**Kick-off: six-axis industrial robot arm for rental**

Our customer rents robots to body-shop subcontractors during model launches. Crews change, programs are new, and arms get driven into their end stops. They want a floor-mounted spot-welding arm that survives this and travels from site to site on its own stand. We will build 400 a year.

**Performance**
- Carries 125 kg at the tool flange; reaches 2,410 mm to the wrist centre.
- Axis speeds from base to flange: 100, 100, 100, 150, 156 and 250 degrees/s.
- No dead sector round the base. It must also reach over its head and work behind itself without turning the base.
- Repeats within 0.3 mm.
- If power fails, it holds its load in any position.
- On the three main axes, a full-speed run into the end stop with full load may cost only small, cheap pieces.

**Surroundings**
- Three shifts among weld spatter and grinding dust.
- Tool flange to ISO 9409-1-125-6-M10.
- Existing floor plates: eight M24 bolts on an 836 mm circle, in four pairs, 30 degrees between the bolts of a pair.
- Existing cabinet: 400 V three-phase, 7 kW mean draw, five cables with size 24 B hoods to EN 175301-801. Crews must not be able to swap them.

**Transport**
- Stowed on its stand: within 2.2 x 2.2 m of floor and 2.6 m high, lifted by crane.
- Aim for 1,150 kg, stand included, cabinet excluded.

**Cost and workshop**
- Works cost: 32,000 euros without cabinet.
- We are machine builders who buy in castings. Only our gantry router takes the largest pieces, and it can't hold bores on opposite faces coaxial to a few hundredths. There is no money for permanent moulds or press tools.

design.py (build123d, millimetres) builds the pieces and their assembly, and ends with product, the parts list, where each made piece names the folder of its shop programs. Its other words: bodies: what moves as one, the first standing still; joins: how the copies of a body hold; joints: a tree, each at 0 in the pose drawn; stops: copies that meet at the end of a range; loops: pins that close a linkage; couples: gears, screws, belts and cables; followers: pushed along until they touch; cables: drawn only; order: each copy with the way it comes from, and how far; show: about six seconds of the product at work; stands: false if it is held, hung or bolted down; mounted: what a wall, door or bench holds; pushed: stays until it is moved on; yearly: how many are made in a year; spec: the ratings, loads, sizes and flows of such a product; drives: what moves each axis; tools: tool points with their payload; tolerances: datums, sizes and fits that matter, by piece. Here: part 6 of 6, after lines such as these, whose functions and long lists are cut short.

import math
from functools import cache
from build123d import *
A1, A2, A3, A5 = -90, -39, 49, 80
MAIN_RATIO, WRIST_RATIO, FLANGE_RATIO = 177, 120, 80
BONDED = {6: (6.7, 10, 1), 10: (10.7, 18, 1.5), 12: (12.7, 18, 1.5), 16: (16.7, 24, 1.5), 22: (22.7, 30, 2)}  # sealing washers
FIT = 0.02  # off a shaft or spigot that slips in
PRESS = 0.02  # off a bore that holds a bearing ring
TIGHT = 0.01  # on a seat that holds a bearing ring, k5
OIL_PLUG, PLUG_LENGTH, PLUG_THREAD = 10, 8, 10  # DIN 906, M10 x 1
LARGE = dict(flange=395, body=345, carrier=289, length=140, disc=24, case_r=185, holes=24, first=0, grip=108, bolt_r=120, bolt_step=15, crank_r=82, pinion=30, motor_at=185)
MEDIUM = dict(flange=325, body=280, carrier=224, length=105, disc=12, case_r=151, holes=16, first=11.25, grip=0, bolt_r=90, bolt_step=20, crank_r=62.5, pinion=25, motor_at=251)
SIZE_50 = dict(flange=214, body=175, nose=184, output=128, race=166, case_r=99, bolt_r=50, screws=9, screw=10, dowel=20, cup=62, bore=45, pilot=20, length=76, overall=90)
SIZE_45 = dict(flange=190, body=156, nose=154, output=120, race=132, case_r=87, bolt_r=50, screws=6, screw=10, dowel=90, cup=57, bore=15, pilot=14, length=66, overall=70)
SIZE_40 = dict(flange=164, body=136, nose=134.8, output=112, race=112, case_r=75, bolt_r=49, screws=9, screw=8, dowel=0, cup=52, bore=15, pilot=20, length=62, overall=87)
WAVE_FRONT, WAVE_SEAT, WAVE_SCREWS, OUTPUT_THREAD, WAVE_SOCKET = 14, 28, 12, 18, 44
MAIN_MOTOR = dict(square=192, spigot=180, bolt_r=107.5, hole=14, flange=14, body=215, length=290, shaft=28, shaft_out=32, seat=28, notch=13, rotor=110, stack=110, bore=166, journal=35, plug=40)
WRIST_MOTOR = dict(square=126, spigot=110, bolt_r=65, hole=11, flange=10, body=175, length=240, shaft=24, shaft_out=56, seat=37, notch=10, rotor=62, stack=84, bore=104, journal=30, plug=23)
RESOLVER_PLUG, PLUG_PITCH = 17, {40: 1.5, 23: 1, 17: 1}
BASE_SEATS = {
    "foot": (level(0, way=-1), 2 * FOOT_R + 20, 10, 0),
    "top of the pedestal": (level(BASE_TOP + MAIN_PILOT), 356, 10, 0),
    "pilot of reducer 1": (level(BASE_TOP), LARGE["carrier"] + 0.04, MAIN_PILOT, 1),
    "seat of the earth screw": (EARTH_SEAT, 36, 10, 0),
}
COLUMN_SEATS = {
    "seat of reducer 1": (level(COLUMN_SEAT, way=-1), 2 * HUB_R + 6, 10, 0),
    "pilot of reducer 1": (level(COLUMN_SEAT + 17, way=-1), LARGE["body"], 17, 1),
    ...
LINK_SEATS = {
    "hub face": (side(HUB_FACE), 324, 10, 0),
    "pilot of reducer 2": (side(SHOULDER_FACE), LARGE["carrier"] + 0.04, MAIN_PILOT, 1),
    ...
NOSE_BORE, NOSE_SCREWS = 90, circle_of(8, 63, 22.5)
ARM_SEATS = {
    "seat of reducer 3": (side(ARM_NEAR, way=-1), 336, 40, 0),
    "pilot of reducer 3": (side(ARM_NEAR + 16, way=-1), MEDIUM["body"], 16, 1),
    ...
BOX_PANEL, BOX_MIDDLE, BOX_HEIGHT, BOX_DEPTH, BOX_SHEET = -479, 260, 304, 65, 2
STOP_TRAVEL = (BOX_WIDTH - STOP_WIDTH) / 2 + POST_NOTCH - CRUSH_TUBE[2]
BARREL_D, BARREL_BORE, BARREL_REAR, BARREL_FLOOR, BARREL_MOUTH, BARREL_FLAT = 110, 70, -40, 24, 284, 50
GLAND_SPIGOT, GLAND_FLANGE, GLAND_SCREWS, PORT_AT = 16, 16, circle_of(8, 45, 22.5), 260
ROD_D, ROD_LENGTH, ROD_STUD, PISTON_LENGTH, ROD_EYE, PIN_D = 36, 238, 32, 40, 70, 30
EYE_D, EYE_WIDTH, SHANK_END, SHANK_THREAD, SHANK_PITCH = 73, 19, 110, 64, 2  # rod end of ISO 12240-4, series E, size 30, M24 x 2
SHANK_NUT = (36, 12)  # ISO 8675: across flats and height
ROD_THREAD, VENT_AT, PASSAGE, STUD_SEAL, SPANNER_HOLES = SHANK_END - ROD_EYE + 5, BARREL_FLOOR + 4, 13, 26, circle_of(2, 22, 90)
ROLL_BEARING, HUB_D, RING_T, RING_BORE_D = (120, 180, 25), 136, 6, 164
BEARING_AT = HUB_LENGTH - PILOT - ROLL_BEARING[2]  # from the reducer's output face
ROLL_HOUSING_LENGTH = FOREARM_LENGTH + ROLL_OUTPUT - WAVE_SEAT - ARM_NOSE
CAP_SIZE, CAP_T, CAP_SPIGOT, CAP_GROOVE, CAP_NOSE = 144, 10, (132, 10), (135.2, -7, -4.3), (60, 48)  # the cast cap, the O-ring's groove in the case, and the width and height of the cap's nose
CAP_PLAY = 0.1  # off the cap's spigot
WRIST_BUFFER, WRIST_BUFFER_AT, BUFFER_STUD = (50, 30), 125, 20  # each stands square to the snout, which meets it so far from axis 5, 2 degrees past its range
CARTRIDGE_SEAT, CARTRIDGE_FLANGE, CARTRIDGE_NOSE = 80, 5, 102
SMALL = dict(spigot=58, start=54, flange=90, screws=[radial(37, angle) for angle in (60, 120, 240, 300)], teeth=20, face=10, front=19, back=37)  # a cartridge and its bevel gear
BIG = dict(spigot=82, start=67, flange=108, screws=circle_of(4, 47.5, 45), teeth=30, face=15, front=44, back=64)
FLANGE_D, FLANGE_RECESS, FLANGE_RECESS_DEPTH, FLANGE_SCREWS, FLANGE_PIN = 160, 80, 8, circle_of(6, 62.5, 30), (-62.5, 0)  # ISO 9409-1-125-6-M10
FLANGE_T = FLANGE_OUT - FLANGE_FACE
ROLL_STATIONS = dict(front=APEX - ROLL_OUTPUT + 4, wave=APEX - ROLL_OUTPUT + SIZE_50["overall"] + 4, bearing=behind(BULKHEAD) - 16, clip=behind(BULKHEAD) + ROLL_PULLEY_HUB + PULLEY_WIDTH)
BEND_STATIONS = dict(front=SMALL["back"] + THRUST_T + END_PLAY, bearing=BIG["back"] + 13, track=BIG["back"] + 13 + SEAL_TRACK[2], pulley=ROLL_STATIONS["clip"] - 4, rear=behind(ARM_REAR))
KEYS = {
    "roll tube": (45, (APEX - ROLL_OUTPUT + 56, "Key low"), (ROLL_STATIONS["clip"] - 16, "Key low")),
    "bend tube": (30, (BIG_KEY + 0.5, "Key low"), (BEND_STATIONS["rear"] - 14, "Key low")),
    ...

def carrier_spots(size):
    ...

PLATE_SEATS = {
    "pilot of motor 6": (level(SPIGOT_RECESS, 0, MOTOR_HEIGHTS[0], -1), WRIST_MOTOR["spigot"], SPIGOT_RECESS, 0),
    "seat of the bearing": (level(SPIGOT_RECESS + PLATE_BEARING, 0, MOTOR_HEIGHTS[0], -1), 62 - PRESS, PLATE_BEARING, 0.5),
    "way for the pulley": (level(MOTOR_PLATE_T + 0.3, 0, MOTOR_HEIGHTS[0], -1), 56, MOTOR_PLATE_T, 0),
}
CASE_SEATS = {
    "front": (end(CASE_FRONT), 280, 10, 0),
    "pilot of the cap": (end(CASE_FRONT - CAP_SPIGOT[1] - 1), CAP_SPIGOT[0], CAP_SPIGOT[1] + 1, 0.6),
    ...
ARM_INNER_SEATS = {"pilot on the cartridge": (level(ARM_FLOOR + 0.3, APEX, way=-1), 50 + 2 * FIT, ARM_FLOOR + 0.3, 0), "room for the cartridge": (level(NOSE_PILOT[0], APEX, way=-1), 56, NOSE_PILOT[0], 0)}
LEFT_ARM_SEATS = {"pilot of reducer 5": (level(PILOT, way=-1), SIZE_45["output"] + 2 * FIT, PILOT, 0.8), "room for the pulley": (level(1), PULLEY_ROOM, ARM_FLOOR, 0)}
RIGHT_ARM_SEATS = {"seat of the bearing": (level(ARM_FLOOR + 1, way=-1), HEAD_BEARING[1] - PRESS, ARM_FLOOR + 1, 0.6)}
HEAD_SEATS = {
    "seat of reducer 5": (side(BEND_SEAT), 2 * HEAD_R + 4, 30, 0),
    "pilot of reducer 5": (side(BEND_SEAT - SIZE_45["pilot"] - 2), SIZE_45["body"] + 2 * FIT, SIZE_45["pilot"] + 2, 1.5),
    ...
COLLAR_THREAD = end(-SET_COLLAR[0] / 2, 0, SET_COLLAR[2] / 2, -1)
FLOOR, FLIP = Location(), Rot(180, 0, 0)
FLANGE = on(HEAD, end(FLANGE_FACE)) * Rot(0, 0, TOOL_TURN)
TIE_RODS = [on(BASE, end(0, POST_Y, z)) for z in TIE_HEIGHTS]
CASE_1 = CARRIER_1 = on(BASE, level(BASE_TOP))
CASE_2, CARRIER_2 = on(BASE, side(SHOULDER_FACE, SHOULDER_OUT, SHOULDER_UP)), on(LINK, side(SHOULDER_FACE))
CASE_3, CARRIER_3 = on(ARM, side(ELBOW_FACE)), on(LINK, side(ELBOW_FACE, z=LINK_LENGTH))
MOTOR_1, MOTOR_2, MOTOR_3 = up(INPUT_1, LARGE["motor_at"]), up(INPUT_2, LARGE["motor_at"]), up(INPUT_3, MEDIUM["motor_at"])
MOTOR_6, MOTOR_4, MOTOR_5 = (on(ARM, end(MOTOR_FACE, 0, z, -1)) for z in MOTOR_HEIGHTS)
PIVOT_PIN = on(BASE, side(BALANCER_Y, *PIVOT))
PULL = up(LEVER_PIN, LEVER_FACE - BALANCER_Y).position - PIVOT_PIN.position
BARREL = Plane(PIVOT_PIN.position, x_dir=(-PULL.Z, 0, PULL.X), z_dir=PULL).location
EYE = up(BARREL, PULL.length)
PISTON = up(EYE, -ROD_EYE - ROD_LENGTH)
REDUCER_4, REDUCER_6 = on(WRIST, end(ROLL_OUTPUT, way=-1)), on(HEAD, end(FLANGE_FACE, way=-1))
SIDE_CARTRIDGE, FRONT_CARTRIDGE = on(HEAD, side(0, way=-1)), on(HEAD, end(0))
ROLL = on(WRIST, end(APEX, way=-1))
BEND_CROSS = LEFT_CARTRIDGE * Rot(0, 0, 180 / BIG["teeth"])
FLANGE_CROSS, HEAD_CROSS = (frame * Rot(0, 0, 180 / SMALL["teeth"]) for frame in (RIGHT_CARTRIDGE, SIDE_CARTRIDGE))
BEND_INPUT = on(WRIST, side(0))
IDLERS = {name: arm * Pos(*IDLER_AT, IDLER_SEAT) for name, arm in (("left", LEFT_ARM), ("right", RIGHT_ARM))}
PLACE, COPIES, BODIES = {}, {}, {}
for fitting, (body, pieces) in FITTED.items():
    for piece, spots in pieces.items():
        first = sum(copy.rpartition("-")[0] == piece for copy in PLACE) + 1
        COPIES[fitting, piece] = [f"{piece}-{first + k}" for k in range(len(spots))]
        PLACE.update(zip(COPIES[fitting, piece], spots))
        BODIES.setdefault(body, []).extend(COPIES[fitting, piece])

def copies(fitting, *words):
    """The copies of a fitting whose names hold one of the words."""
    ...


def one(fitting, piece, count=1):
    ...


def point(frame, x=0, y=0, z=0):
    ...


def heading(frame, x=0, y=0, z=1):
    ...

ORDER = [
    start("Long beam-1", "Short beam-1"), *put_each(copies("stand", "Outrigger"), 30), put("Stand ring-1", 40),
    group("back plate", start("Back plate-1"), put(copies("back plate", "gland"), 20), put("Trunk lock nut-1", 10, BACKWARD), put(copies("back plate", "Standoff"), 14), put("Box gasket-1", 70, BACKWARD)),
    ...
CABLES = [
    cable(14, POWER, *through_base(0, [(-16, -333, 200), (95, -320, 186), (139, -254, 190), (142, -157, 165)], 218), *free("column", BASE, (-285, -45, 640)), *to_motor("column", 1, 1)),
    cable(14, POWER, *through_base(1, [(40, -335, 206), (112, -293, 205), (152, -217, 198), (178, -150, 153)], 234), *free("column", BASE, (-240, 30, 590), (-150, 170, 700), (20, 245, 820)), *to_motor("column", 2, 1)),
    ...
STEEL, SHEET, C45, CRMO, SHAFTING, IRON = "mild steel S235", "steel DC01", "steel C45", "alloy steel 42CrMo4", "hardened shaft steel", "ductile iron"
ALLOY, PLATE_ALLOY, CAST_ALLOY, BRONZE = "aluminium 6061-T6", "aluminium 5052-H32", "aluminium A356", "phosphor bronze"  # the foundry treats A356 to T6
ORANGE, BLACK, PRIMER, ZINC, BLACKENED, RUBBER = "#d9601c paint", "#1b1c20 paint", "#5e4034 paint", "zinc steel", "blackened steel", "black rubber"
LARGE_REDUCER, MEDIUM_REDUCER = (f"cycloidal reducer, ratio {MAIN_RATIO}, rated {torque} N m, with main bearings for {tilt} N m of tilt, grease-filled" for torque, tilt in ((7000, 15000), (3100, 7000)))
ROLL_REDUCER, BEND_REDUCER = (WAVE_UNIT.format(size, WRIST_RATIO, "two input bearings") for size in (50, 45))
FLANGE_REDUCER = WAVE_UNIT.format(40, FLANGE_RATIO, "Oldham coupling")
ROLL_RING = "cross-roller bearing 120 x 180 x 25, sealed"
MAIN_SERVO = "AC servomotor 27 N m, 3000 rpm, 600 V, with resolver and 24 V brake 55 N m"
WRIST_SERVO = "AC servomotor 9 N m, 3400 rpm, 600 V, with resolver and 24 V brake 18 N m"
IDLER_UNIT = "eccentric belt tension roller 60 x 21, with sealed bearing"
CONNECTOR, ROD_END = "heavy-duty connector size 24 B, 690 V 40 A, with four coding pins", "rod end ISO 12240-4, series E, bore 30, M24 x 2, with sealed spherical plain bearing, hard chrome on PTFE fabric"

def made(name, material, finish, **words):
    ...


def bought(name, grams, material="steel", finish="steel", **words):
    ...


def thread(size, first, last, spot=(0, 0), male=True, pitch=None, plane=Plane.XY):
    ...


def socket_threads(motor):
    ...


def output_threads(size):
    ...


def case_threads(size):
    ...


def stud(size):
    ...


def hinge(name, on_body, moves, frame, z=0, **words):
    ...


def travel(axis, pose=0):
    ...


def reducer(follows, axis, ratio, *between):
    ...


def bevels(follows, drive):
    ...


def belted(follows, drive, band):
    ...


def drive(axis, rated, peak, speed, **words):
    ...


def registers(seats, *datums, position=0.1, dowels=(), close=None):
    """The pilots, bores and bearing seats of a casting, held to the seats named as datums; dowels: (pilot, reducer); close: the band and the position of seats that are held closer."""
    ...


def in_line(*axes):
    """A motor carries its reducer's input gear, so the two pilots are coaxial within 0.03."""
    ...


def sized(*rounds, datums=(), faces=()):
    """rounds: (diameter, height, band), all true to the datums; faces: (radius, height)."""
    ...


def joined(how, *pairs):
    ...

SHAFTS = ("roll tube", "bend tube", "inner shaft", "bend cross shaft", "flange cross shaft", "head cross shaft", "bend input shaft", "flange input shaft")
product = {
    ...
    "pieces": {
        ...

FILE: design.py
        **made("Rear rail", ALLOY, "aluminium"),
        **made("Front rail", ALLOY, "aluminium"),
        **made("Boom", ALLOY, BLACK),
        **made("Rod clamp", ALLOY, "aluminium"),
        **made("Hose rod", STEEL, ZINC),
        **made("Hose ring", ALLOY, "grey paint"),
        **made("Stay", STEEL, ZINC),
        "Large reducer case": bought(LARGE_REDUCER, 23900, "steel", BLACKENED, threads=case_threads(LARGE)),
        "Large reducer pin ring": bought(LARGE_REDUCER, 2650),
        "Large reducer carrier": bought(LARGE_REDUCER, 37300),
        "Large reducer disc": bought(LARGE_REDUCER, 9850),
        "Large reducer crank": bought(LARGE_REDUCER, 2500),
        "Large reducer input gear": bought(LARGE_REDUCER, 275),
        "Large reducer main bearing": bought(LARGE_REDUCER, 2700),
        "Large reducer seal": bought(LARGE_REDUCER, 175, "rubber FKM", RUBBER),
        "Medium reducer case": bought(MEDIUM_REDUCER, 15400, "steel", BLACKENED),
        "Medium reducer pin ring": bought(MEDIUM_REDUCER, 1200),
        "Medium reducer carrier": bought(MEDIUM_REDUCER, 19400, threads=[thread(16, 0, 28, spot, False) for spot in carrier_spots(MEDIUM)]),
        "Medium reducer disc": bought(MEDIUM_REDUCER, 2400),
        "Medium reducer crank": bought(MEDIUM_REDUCER, 1450),
        "Medium reducer input gear": bought(MEDIUM_REDUCER, 840),
        "Medium reducer main bearing": bought(MEDIUM_REDUCER, 1900),
        "Medium reducer seal": bought(MEDIUM_REDUCER, 140, "rubber FKM", RUBBER),
        "Roll reducer circular spline": bought(ROLL_REDUCER, 4750, "steel", ORANGE),
        "Roll reducer output": bought(ROLL_REDUCER, 2730, threads=output_threads(SIZE_50)),
        "Roll reducer wave generator": bought(ROLL_REDUCER, 1310),
        "Roll reducer flexspline": bought(ROLL_REDUCER, 280),
        "Roll reducer cross rollers": bought(ROLL_REDUCER, 170),
        "Roll reducer wave bearing": bought(ROLL_REDUCER, 240),
        "Roll reducer input bearing": bought(ROLL_REDUCER, 170),
        "Roll reducer rear bearing": bought(ROLL_REDUCER, 55),
        "Roll reducer seal": bought(ROLL_REDUCER, 24, "rubber FKM", RUBBER),
        "Bend reducer circular spline": bought(BEND_REDUCER, 3850, "steel", BLACKENED),
        "Bend reducer output": bought(BEND_REDUCER, 1990, threads=output_threads(SIZE_45)),
        "Bend reducer wave generator": bought(BEND_REDUCER, 970),
        "Bend reducer flexspline": bought(BEND_REDUCER, 245),
        "Bend reducer cross rollers": bought(BEND_REDUCER, 135),
        "Bend reducer wave bearing": bought(BEND_REDUCER, 225),
        "Bend reducer input bearing": bought(BEND_REDUCER, 90),
        "Bend reducer rear bearing": bought(BEND_REDUCER, 28),
        "Bend reducer seal": bought(BEND_REDUCER, 20, "rubber FKM", RUBBER),
        "Flange reducer circular spline": bought(FLANGE_REDUCER, 2790, "steel", BLACKENED),
        "Flange reducer output": bought(FLANGE_REDUCER, 1420, threads=output_threads(SIZE_40)),
        "Flange reducer wave generator": bought(FLANGE_REDUCER, 540),
        "Flange reducer flexspline": bought(FLANGE_REDUCER, 180),
        "Flange reducer cross rollers": bought(FLANGE_REDUCER, 115),
        "Flange reducer wave bearing": bought(FLANGE_REDUCER, 200),
        "Flange reducer hub": bought(FLANGE_REDUCER, 220),
        "Flange reducer coupling disc": bought(FLANGE_REDUCER, 55),
        "Flange reducer input seal": bought(FLANGE_REDUCER, 7, "rubber FKM", RUBBER),
        "Flange reducer rear seal": bought(FLANGE_REDUCER, 4, "rubber FKM", RUBBER),
        "Flange reducer seal": bought(FLANGE_REDUCER, 16, "rubber FKM", RUBBER),
        "Main motor housing": bought(MAIN_SERVO, 8600, "aluminium", BLACK),
        "Main motor cap": bought(MAIN_SERVO, 2300, "aluminium", BLACK, threads=socket_threads(MAIN_MOTOR)),
        "Main motor stator": bought(MAIN_SERVO, 8100),
        "Main motor windings": bought(MAIN_SERVO, 3700, "copper", "copper"),
        "Main motor bearing": bought(MAIN_SERVO, 230),
        "Main motor seal": bought(MAIN_SERVO, 10, "rubber FKM", RUBBER),
        "Main motor brake": bought(MAIN_SERVO, 3900),
        "Main motor resolver": bought(MAIN_SERVO, 150),
        "Wrist motor housing": bought(WRIST_SERVO, 2700, "aluminium", BLACK),
        "Wrist motor cap": bought(WRIST_SERVO, 850, "aluminium", BLACK, threads=socket_threads(WRIST_MOTOR)),
        "Wrist motor stator": bought(WRIST_SERVO, 3300),
        "Wrist motor windings": bought(WRIST_SERVO, 1450, "copper", "copper"),
        "Wrist motor bearing": bought(WRIST_SERVO, 200),
        "Wrist motor seal": bought(WRIST_SERVO, 9, "rubber FKM", RUBBER),
        "Wrist motor brake": bought(WRIST_SERVO, 1400),
        "Wrist motor resolver": bought(WRIST_SERVO, 150),
        "Main motor rotor": bought(MAIN_SERVO, 9900, threads=[thread(8, -MAIN_MOTOR["shaft_out"], 19 - MAIN_MOTOR["shaft_out"], male=False)]),
        "Wrist motor rotor": bought(WRIST_SERVO, 3450),
        "Wrist motor hollow rotor": bought(WRIST_SERVO, 3200),
        "Power plug": bought("circular power plug M40, 6 poles, 630 V 70 A", 260, "zinc", "nickel", threads=[thread(40, 0, 12, male=False, pitch=PLUG_PITCH[40])]),
        "Motor plug": bought("circular power plug M23, 6 poles, 630 V 30 A", 90, "zinc", "nickel", threads=[thread(23, 0, 12, male=False, pitch=PLUG_PITCH[23])]),
        "Resolver plug": bought("circular signal plug M17, 12 poles", 55, "zinc", "nickel", threads=[thread(17, 0, 12, male=False, pitch=PLUG_PITCH[17])]),
        "Inner ring 6202": bought("ball bearing 6202-2RS C3, 15 x 35 x 11", 12),
        "Inner ring 6006": bought("ball bearing 6006-2RS C3, 30 x 55 x 13", 34),
        "Inner ring 6009": bought("ball bearing 6009-2RS, 45 x 75 x 16", 75),
        "Inner ring 16010": bought("ball bearing 16010-2RS C3, 50 x 80 x 10", 60),
        "Inner ring 61908": bought("ball bearing 61908-2RS C3, 40 x 62 x 12", 38),
        "Inner ring of the roll bearing": bought(ROLL_RING, 760),
        "Outer ring 6202": bought("ball bearing 6202-2RS C3, 15 x 35 x 11", 33),
        "Outer ring 6006": bought("ball bearing 6006-2RS C3, 30 x 55 x 13", 82),
        "Outer ring 6009": bought("ball bearing 6009-2RS, 45 x 75 x 16", 170),
        "Outer ring 16010": bought("ball bearing 16010-2RS C3, 50 x 80 x 10", 120),
        "Outer ring 61908": bought("ball bearing 61908-2RS C3, 40 x 62 x 12", 80),
        "Outer ring of the roll bearing": bought(ROLL_RING, 1860),
        "Needle bearing": bought("needle roller bearing HK1516-2RS, sealed, 15 x 21 x 16", 15),
        "Bevel gear 20": bought("mitre bevel gear, module 2.5, 20 teeth, case-hardened", 140),
        "Bevel gear 30": bought("mitre bevel gear, module 2.5, 30 teeth, bore 15, case-hardened", 475),
        "Bevel gear 30 bored": bought("mitre bevel gear, module 2.5, 30 teeth, bore 30, case-hardened", 360),
        "Key": bought("parallel key DIN 6885-1, 5 x 5 x 16", 3),
        "Key long": bought("parallel key DIN 6885-1, 5 x 5 x 22", 4),
        "Key low": bought("parallel key DIN 6885-3, 5 x 3 x 18", 2),
        "Circlip 15": bought("circlip DIN 471, 15", 1, "spring steel", BLACKENED, flexible=True),
        "Circlip 30": bought("circlip DIN 471, 30", 3, "spring steel", BLACKENED, flexible=True),
        "Circlip 45": bought("circlip DIN 471, 45", 7, "spring steel", BLACKENED, flexible=True),
        "Circlip 55": bought("circlip DIN 472, 55", 8, "spring steel", BLACKENED, flexible=True),
        "Roll belt": bought("toothed belt HTD 520-8M-20, 8 mm pitch", 60, "rubber CR", RUBBER),
        "Bend belt": bought("toothed belt HTD 784-8M-20, 8 mm pitch", 90, "rubber CR", RUBBER),
        "Wrist belt": bought("toothed belt HTD 728-8M-20, 8 mm pitch", 84, "rubber CR", RUBBER),
        "Input seal": bought("shaft seal 40 x 62 x 10", 25, "rubber FKM", RUBBER),
        "Tube seal": bought("shaft seal 35 x 47 x 7", 10, "rubber FKM", RUBBER),
        "Shaft seal": bought("shaft seal 15 x 30 x 7", 6, "rubber FKM", RUBBER),
        "Sealing cap": bought("sealing cap 28 x 4, rubber-covered", 6, "rubber NBR", RUBBER),
        "Oil plug": bought("taper plug DIN 906, M10 x 1", 4, "steel", ZINC, threads=[thread(OIL_PLUG, 0, -PLUG_LENGTH, pitch=1)]),
        "Buffer": bought("polyurethane buffer 50 x 30 with stud M10", 110, "rubber", RUBBER, threads=[thread(10, 0, -BUFFER_STUD)]),
        "Idler hub": bought(IDLER_UNIT, 65),
        "Idler roller": bought(IDLER_UNIT, 210),
        "Thrust washer": bought("thrust washer, PTFE-lined, 15 x 28 x 1.5", 5, "bronze", "bronze"),
        "Set collar": bought("set collar DIN 705 A, 15 x 25 x 12", 28, "steel", ZINC, threads=[thread(6, 0, 5, male=False, plane=COLLAR_THREAD)]),
        "Seal track": bought("inner ring IR 30 x 35 x 13, hardened, ground without lead for a shaft seal", 25),
        "Harness bush": bought("split cable entry bush 76, for three cables", 100, "rubber EPDM", RUBBER),
        "Link bush": bought("split cable entry bush 84, for two cables", 200, "rubber EPDM", RUBBER),
        "Trunk bush": bought("split cable bush 44 x 51 x 20", 12, "rubber EPDM", RUBBER),
        "Earth lug": bought("ring terminal M8, 16 mm2", 9, "copper", "nickel"),
        **{f"Sealing washer M{size}": bought("bonded sealing washer {} x {} x {}".format(*BONDED[size]), grams, "steel", ZINC) for size, grams in zip(BONDED, (0.3, 1.4, 1.4, 2.5, 4.5))},
        "Gasket spacer": bought("spacer sleeve 4.3 x 7 x 2", 0.4, "brass", "nickel"),
        "Clinch nut": {"bought": "CLINCH M4"},
        "Bush": bought("plain bearing bush, PTFE-lined, 30 x 34 x 30", 45, "bronze", "bronze"),
        "Rod end": bought(ROD_END, 660, threads=[thread(24, SHANK_THREAD - SHANK_END, -SHANK_END, pitch=SHANK_PITCH)]),
        "Rod end ball": bought(ROD_END, 100),
        "Rod end nut": bought("thin nut ISO 8675, M24 x 2", 65, "steel", ZINC, threads=[thread(24, 0, SHANK_NUT[1], male=False, pitch=SHANK_PITCH)]),
        "Gland O-ring": {"bought": "ORING 69x3", "material": "rubber NBR"},
        "Rod seal": bought("polyurethane U-cup rod seal 36 x 44, 400 bar", 4, "rubber", RUBBER),
        "Wiper": bought("polyurethane wiper 36 x 44", 3, "rubber", RUBBER),
        "Rod guide ring": bought("guide strip, bronze-filled PTFE, 1.5 x 9.5, cut for a rod of 36", 5, "PTFE", "black plastic", flexible=True),
        "Piston seal": bought("piston seal 70 x 60, PTFE ring on an NBR energiser, 400 bar", 10, "rubber NBR", RUBBER),
        "Piston guide ring": bought("guide strip, bronze-filled PTFE, 1.5 x 6.1, cut for a bore of 70", 6, "PTFE", "black plastic", flexible=True),
        "Stud O-ring": {"bought": "ORING 19x4", "material": "rubber NBR"},
        "Port O-ring": {"bought": "ORING 19x2.5", "material": "rubber NBR"},
        "O-ring 54": {"bought": "ORING 54x2", "material": "rubber NBR"},
        "O-ring 78": {"bought": "ORING 78x2", "material": "rubber NBR"},
        "O-ring 132": {"bought": "ORING 132x2", "material": "rubber NBR"},
        "O-ring 150": {"bought": "ORING 150x3", "material": "rubber NBR"},
        "Large case O-ring": {"bought": "ORING 340x3", "material": "rubber NBR"},
        "Medium case O-ring": {"bought": "ORING 275x3", "material": "rubber NBR"},
        "Accumulator": bought("diaphragm accumulator 3.5 l, 210 bar, M22 x 1.5, with nitrogen filling valve", 6600, "steel", BLACK, threads=stud(22)),
        "Pressure gauge": bought("pressure gauge 63, 0 to 250 bar, M12 x 1.5", 210, "stainless steel", "white paint", threads=stud(12)),
        "Fill coupling": bought("oil fill and drain coupling with check valve and cap, M16 x 1.5", 95, "steel", ZINC, threads=stud(16)),
        "Bleed screw": bought("bleed valve M16 x 1.5", 50, "steel", ZINC, threads=stud(16)),
        "Bursting disc": bought("bursting disc 200 bar in a screw plug M16 x 1.5", 65, "steel", ZINC, threads=stud(16)),
        "Breather": bought("sintered bronze breather M10 x 1", 12, "brass", "bronze", threads=[thread(10, 0, -7, pitch=1)]),
        "Connector socket": bought(CONNECTOR, 330, "aluminium", "grey paint"),
        "Connector hood": bought(CONNECTOR, 420, "aluminium", "grey paint"),
        "Coding pin": bought(CONNECTOR, 4, "steel", ZINC),
        "Hose gland": bought("cable gland M40 x 1.5", 70, "PA6", "black plastic", threads=[thread(40, 0, -13, pitch=1.5)]),
        "Lock nut": bought("gland lock nut M40 x 1.5", 24, "brass", "nickel", threads=[thread(40, 0, 5, male=False, pitch=1.5)]),
        "Trunk gland": bought("cable gland M63 x 1.5", 170, "PA6", "black plastic", threads=[thread(63, 0, -17.6, pitch=1.5)]),
        "Trunk lock nut": bought("gland lock nut M63 x 1.5", 48, "brass", "nickel", threads=[thread(63, 0, 5, male=False, pitch=1.5)]),
        "Standoff": bought("hexagon standoff M6 x 65, male and female", 43, "steel", ZINC, threads=[thread(6, 0, -10), thread(6, BOX_DEPTH, BOX_DEPTH - 14, male=False)]),
        "Cable gland": bought("cable gland M20 x 1.5", 35, "brass", "nickel", threads=[thread(20, 0, -9, pitch=1.5)]),
        "Board spacer": bought("spacer sleeve 4.3 x 8 x 8", 2, "brass", "nickel"),
        "Terminal box": bought("terminal box 120 x 64 x 70 with hose gland and grommets, IP65", 600, "aluminium", BLACK),
        "Arm dowel": {"bought": "ISO2338 8x20"},
        "Flange dowel": {"bought": "ISO2338 10x24"},
        "Diamond dowel": bought("diamond locating pin, hardened, head 8 f7 x 10, shank 8 p6 x 10", 6),
        "Carrier dowel": bought("diamond locating pin, hardened, head 12 f7 x 14, shank 12 p6 x 14", 20),
        "Washer M24": {"bought": "ISO7089 M24"},
        "Washer M16": {"bought": "ISO7089 M16"},
        "Washer M10": {"bought": "ISO7089 M10"},
        "Washer M8": {"bought": "ISO7089 M8"},
        "Floor bolt": {"bought": "ISO4017 M24x55"},
        "Set screw thread lock": {"bought": "ISO4026 M6x10"},
        "Collar screw thread lock": {"bought": "ISO4026 M6x6"},
        "Button screw M6x10 thread lock": {"bought": "ISO7380 M6x10"},
        "Button screw M10x16": {"bought": "ISO7380 M10x16"},
        **{piece: {"bought": "ISO4762 " + piece.split()[1], "finish": BLACKENED} for _, piece in COPIES if piece.startswith("Screw")},
    },
    "bodies": BODIES,
    "joins": [
        *joined("weld", (["Long beam-1", "Short beam-1"], "Stand ring-1"), (copies("stand", "Outrigger")[:3], "Long beam-1"), ("Outrigger-4", "Short beam-1"), (copies("bracket", "cheek"), "Bracket foot-1"), ("Tool tube-1", "Tool arm-1"), ("Trunk elbow-1", "Elbow flange-1")),
        *joined("press", (copies("tie rods", "Crush"), "Upper tie rod-1"), ("Stop dog-1", "Column-1"), ("Lever bush-1", "Link-1"), (copies("barrel", "Bush"), "Barrel-1"),
                ("Input seal-1", "Forearm-1"), (copies("bend tube", "Needle"), "Bend tube-1"), (["Tube seal-1", "O-ring 132-1", *copies("left arm", "dowel"), *copies("right arm", "dowel")], "Gear case-1"),
                ("Flange dowel-1", "Tool flange-1"), ("Outer ring 16010-1", "Right arm-1"), ("Inner ring 16010-1", one("side cartridge", "Small cartridge")), ("Outer ring 61908-1", "Motor plate-1"), ("Inner ring 61908-1", "Bend pulley-1"),
                (copies("roll hub", "Inner ring", "dowel"), "Roll hub-1"), (copies("roll bearing", "Outer ring"), "Roll bearing housing-1"), (copies("motor plate", "dowel"), "Forearm-1"), (copies("output 5", "dowel"), "Left arm-1"),
                (copies("carrier 1", "dowel"), "Base-1"), (copies("carrier 2", "dowel") + copies("carrier 3", "dowel"), "Link-1"), ("Bend input shaft-1", "Bend reducer wave generator-1"),
                (copies("connectors", "Clinch"), "Connector box-1"), ("Harness bush-1", "Column-1"), ("Link bush-1", "Link-1"), (copies("elbow", "bush"), "Trunk elbow-1"),
                # O-rings and seals are stretched into their grooves
                ("Piston seal-1", "Piston-1"), (["O-ring 150-1", "Sealing cap-1"], "Bend reducer circular spline-1"), ("Stud O-ring-1", "Piston rod-1"), *((copies(f"case {axis}", "O-ring"), copies(f"case {axis}", "reducer case")[0]) for axis in (1, 2, 3)),
                *((copies(shaft, "Inner ring 600", "Inner ring 620", "Seal track", "Key"), copies(shaft, " shaft", " tube")[0]) for shaft in SHAFTS),
                *((copies(f"{name} cartridge", "seal", "O-ring"), copies(f"{name} cartridge", "cartridge")[0]) for name in ("left", "right", "side", "front"))),
        *joined("glue", ("Steady bush-1", "Bend tube-1"), (copies("link", "plate"), "Link-1"), ("Box gasket-1", "Back plate-1"), *((copies(shaft, "Bevel", "Wrist pulley"), copies(shaft, " shaft", " tube")[0]) for shaft in SHAFTS)),
        *joined("clamp", ("Hose rod-1", "Rod clamp-1"), ("Hose rod-2", "Rod clamp-2"), ("Hose rod-3", "Rod clamp-3"), ("Hose rod-2", "Rod clamp-4")),
    ],

    "joints": [
        hinge("A1", "frame", "column", CASE_1, 50, range=travel("A1", A1)),
        hinge("A2", "column", "link", CASE_2, 50, range=travel("A2", A2)),
        hinge("A3", "link", "forearm", CASE_3, 50, range=travel("A3", A3)),
        hinge("A4", "forearm", "fork", REDUCER_4 * FLIP, -17, range=travel("A4")),
        hinge("A5", "fork", "head", BEND_INPUT, range=travel("A5", A5)),
        hinge("A6", "head", "flange", FLANGE, -17, range=travel("A6")),
        *(hinge(f"rotor {axis}", body, f"rotor {axis}", place, 100) for axis, body, place in ((1, "column", MOTOR_1), (2, "column", MOTOR_2), (3, "forearm", MOTOR_3), (4, "forearm", MOTOR_4), (5, "forearm", MOTOR_5))),
        *(hinge(shaft, body, shaft, place, z) for shaft, body, place, z in zip(SHAFTS, ("forearm", "fork", "fork", "fork", "fork", "head", "fork", "head"),
                                                                              (ROLL, ROLL, ROLL, BEND_CROSS, FLANGE_CROSS, HEAD_CROSS, BEND_INPUT, FRONT_CARTRIDGE), (ROLL_STATIONS["bearing"], 70, 46, 80, 80, 80, 86, 80))),
        *(hinge(f"{name} idler", "fork", f"{name} idler", place, 12) for name, place in IDLERS.items()),
        # The balancer pulls with 34 kN at 120 bar, which takes 4900 N m off axis 2 at full reach; its stroke outlasts the buffers
        hinge("balancer swing", "column", "barrel", PIVOT_PIN, range=[-34, 2]),
        {"name": "balancer stroke", "type": "slide", "on": "barrel", "moves": "piston rod", "at": point(PISTON), "axis": heading(BARREL),
         "range": [round(limit + ROD_EYE + ROD_LENGTH - PULL.length, 1) for limit in (BARREL_FLOOR + PISTON_LENGTH, BARREL_MOUTH - GLAND_SPIGOT)]},
        {"name": "trailing stop", "type": "slide", "on": "frame", "moves": "trailing stop", "at": point(TIE_RODS[0]), "axis": heading(TIE_RODS[0]), "range": [-STOP_TRAVEL, STOP_TRAVEL]},
    ],
    "stops": [{"joint": "trailing stop", "at": way * STOP_TRAVEL, "between": ["Trailing stop-1", f"Crush tube-{count}"]} for count, way in ((1, 1), (2, -1))],
    "loops": [{"between": ["piston rod", "link"], "at": point(EYE), "axis": heading(PIVOT_PIN)}],
    "followers": [{"joint": "trailing stop", "between": ["Trailing stop-1", "Stop dog-1"], "pushed": True}],
    "couples": [
        *(reducer(f"rotor {axis}", f"A{axis}", way * MAIN_RATIO, (f"rotor {axis}", "input gear"), (f"carrier {axis}", "crank")) for axis, way in ((1, -1), (2, 1), (3, -1))),
        reducer("roll tube", "A4", WRIST_RATIO, ("input 4", "wave bearing"), ("output 4", "flexspline")),
        belted("rotor 4", "roll tube", "Roll belt-1"),
        reducer("bend input shaft", "A5", WRIST_RATIO + 1, ("input 5", "wave bearing"), ("case 5", "circular spline")),
        belted("bend cross shaft", "bend input shaft", "Wrist belt-1"),
        bevels("bend tube", "bend cross shaft"),
        belted("rotor 5", "bend tube", "Bend belt-1"),
        reducer("flange input shaft", "A6", -FLANGE_RATIO, ("input 6", "wave bearing"), ("output 6", "flexspline")),
        bevels("head cross shaft", "flange input shaft"),
        belted("flange cross shaft", "head cross shaft", "Wrist belt-2"),
        bevels("inner shaft", "flange cross shaft"),
        *({"follows": f"{name} idler", "drive": shaft, "between": [one(f"{name} idler", "Idler roller"), one(shaft, "Wrist pulley")], "belt": one(f"{name} arm", "Wrist belt"), "crossed": True}
          for name, shaft in (("left", "bend cross shaft"), ("right", "flange cross shaft"))),
    ],
    # Motor 6 turns with A5 as well as with A4
    # Gear case and swing head hold 0.6 and 0.4 l of oil ISO VG 150 for their bevel gears; the reducers are greased
    "drives": [drive(1, 4000, 9500, 100), drive(2, 4000, 9500, 100), drive(3, 3100, 7800, 100), drive(4, 680, 1400, 150), drive(5, 580, 1070, 156, **{"with": "A4"}), drive(6, 360, 670, 250, **{"with": "A4"})],
    "tools": [{"on": "Tool flange-1", "at": point(FLANGE, z=FLANGE_T), "payload_kg": 125}],
    # Supply, all from the cabinet (400 V three-phase, with the six drives, the brake outputs and the two-channel stop circuit that cuts them):
    #   600 V bus: motors 1 and 2, 17 A rated and 40 A peak, by connectors 1 and 2 and a cable of 4 x 2.5 + 2 x 1 mm2 each
    #   600 V bus: motor 3 (17 A, 40 A) and motors 4 to 6 (6 A, 18 A), by connector 3, the trunk and the terminal box
    #   24 V, 5 A: the six brakes, by the pair in each motor's cable
    #   24 V, 0.5 A: the resolver board, by connector 4, whose cable also carries its RS-422 link
    #   7 V, 10 kHz, from that board: the six resolvers with the motors' thermistors; 1 and 2 directly, 3 to 6 by one cable to the terminal box
    #   Earth: from connector 1 to the base's earth screw, and by a core of each motor's cable to column and forearm
    #   Connector 5 and the hose gland are for the gun; the five connectors are coded, so that no hood goes on another's socket
    "cables": CABLES,
    # The belts are endless, and are laid over their pulleys; motor flanges are set in liquid sealant, which isn't drawn
    "order": ORDER,
    "show": [
        {"move": {"A1": 50, "A2": 55, "A3": -45, "A5": -10}, "seconds": 1.6},
        {"move": {"A2": 72, "A3": -52, "A4": 50, "A5": -35, "A6": 90}, "seconds": 1},
        {"move": {"A1": 15, "A2": 66, "A3": -40, "A4": -50, "A6": -90}, "seconds": 1.2},
        {"move": {"A1": -25, "A2": 40, "A3": -70, "A4": 0, "A5": -110, "A6": 0}, "seconds": 1.2},
        {"move": {"A1": 0, "A2": 0, "A3": 0, "A5": 0}, "seconds": 1.4},
    ],
    "tolerances": {
        "Base": registers(BASE_SEATS, ("foot", 0, 400), ("pilot of reducer 1",), dowels=[("pilot of reducer 1", LARGE)]),
        "Column": registers(COLUMN_SEATS, ("seat of reducer 1", 200, 0), ("pilot of reducer 1",), ("pilot of reducer 2",), close=in_line(1, 2)),
        "Link": registers(LINK_SEATS, ("hub face", 0, 137), ("pilot of reducer 2",), ("pilot of reducer 3",), position=0.15, dowels=[("pilot of reducer 2", LARGE), ("pilot of reducer 3", MEDIUM)]),
        "Forearm": registers(ARM_SEATS, ("seat of reducer 3", 160, 0), ("pilot of reducer 3",), close=in_line(3)),
        "Gear case": registers(CASE_SEATS, ("rear", 63, 0), ("pilot of the roll hub",), position=0.05, close={"bearing seat of the bend tube": {"size": [-0.006, 0.013]}}),  # J6
        "Swing head": registers(HEAD_SEATS, ("seat of reducer 5", -88, 0), ("pilot of reducer 5",), position=0.05),
        "Left arm": registers(LEFT_ARM_SEATS | ARM_INNER_SEATS, position=0.06),
        "Right arm": registers(RIGHT_ARM_SEATS | ARM_INNER_SEATS, position=0.06),
        "Motor plate": registers(PLATE_SEATS, position=0.05),
        **{f"{name} pulley": sized((bore, 10, "H7")) for name, bore in (("Roll", 45), ("Bend", 30), ("Wrist", 15), ("Motor", WRIST_MOTOR["shaft"]), ("Short motor", WRIST_MOTOR["shaft"]))},
        **{f"{name} cartridge": sized(*((35, z, "H6") for z in (size["start"] + 5, CARTRIDGE_NOSE - 5)), (size["spigot"] - 2 * FIT, CARTRIDGE_SEAT - 2, "h6"), (50 + TIGHT, CARTRIDGE_NOSE - 3, "js6"),
                                      datums=[(size["flange"] / 2 - 3, CARTRIDGE_SEAT), (size["spigot"] / 2 - FIT, CARTRIDGE_SEAT - 2)]) for name, size in (("Small", SMALL), ("Large", BIG))},
        "Gear case cap": sized((CAP_SPIGOT[0] - CAP_PLAY, -5, "h8")),
        "Roll tube": sized(*((45 - FIT, z, "h7") for z, _ in KEYS["roll tube"][1:])),
        "Bend tube": sized((21 - PRESS, BEND_STATIONS["front"] + 6, "JS6"), (30 + TIGHT, BEND_STATIONS["bearing"] - 6, "h5")),
        **{f"{name} shaft": sized((15 + TIGHT, size["start"] + 5, "h5")) for name, size in (("Small cross", SMALL), ("Large cross", BIG), ("Flange input", SMALL))},
        "Roll housing": sized((NOSE_BORE - 2 * FIT, -3, "h7"), (SIZE_50["body"] + 2 * FIT, ROLL_HOUSING_LENGTH - 10, "H7"), datums=[(85, 0), (NOSE_BORE / 2 - FIT, -3)], faces=[(95, ROLL_HOUSING_LENGTH)]),
        "Roll hub": sized((SIZE_50["output"] + 2 * FIT, -1.5, "H7"), (ROLL_BEARING[0] + 2 * TIGHT, BEARING_AT + 10, "js6"), datums=[(41, 0), (SIZE_50["output"] / 2 + FIT, -1.5)], faces=[(64, BEARING_AT)]),
        "Roll bearing housing": sized((SIZE_50["nose"] + 2 * FIT, -8, "H7"), (ROLL_BEARING[1] - 2 * PRESS, BEARING_AT + 10, "JS6"), datums=[(99, -WAVE_FRONT), (SIZE_50["nose"] / 2 + FIT, -8)], faces=[(86, BEARING_AT)]),
        "Tool flange": sized((SIZE_40["output"] + 2 * FIT, -1.5, "H7"), (FLANGE_RECESS, FLANGE_T - 4, "H7"), (FLANGE_D, FLANGE_T / 2, "h8"), datums=[(20, 0), (SIZE_40["output"] / 2 + FIT, -1.5)], faces=[(75, FLANGE_T)]),
        "together": [["Gear case", "Left arm"], ["Gear case", "Right arm"]],
    },
    # The stand is for transport; at work the same eight bolts hold the base on a plate that is anchored in the floor
    "stands": False,
    "mounted": ["Long beam-1", "Short beam-1"],
    "spec": {"grams": 1150000, "volts": 400, "watts": 7000, "mates": [["Tool flange-1", "PCD 125"]], "loads": [{"in": "Barrel-1", "bar": 120}],
             "flows": [{"of": "oil", "bar": 120, "in": point(BARREL, (ROD_D + BARREL_BORE) / 4, 0, PORT_AT - 20), "out": point(PLACE["Accumulator-1"], z=60), "bore": PASSAGE}]},
}
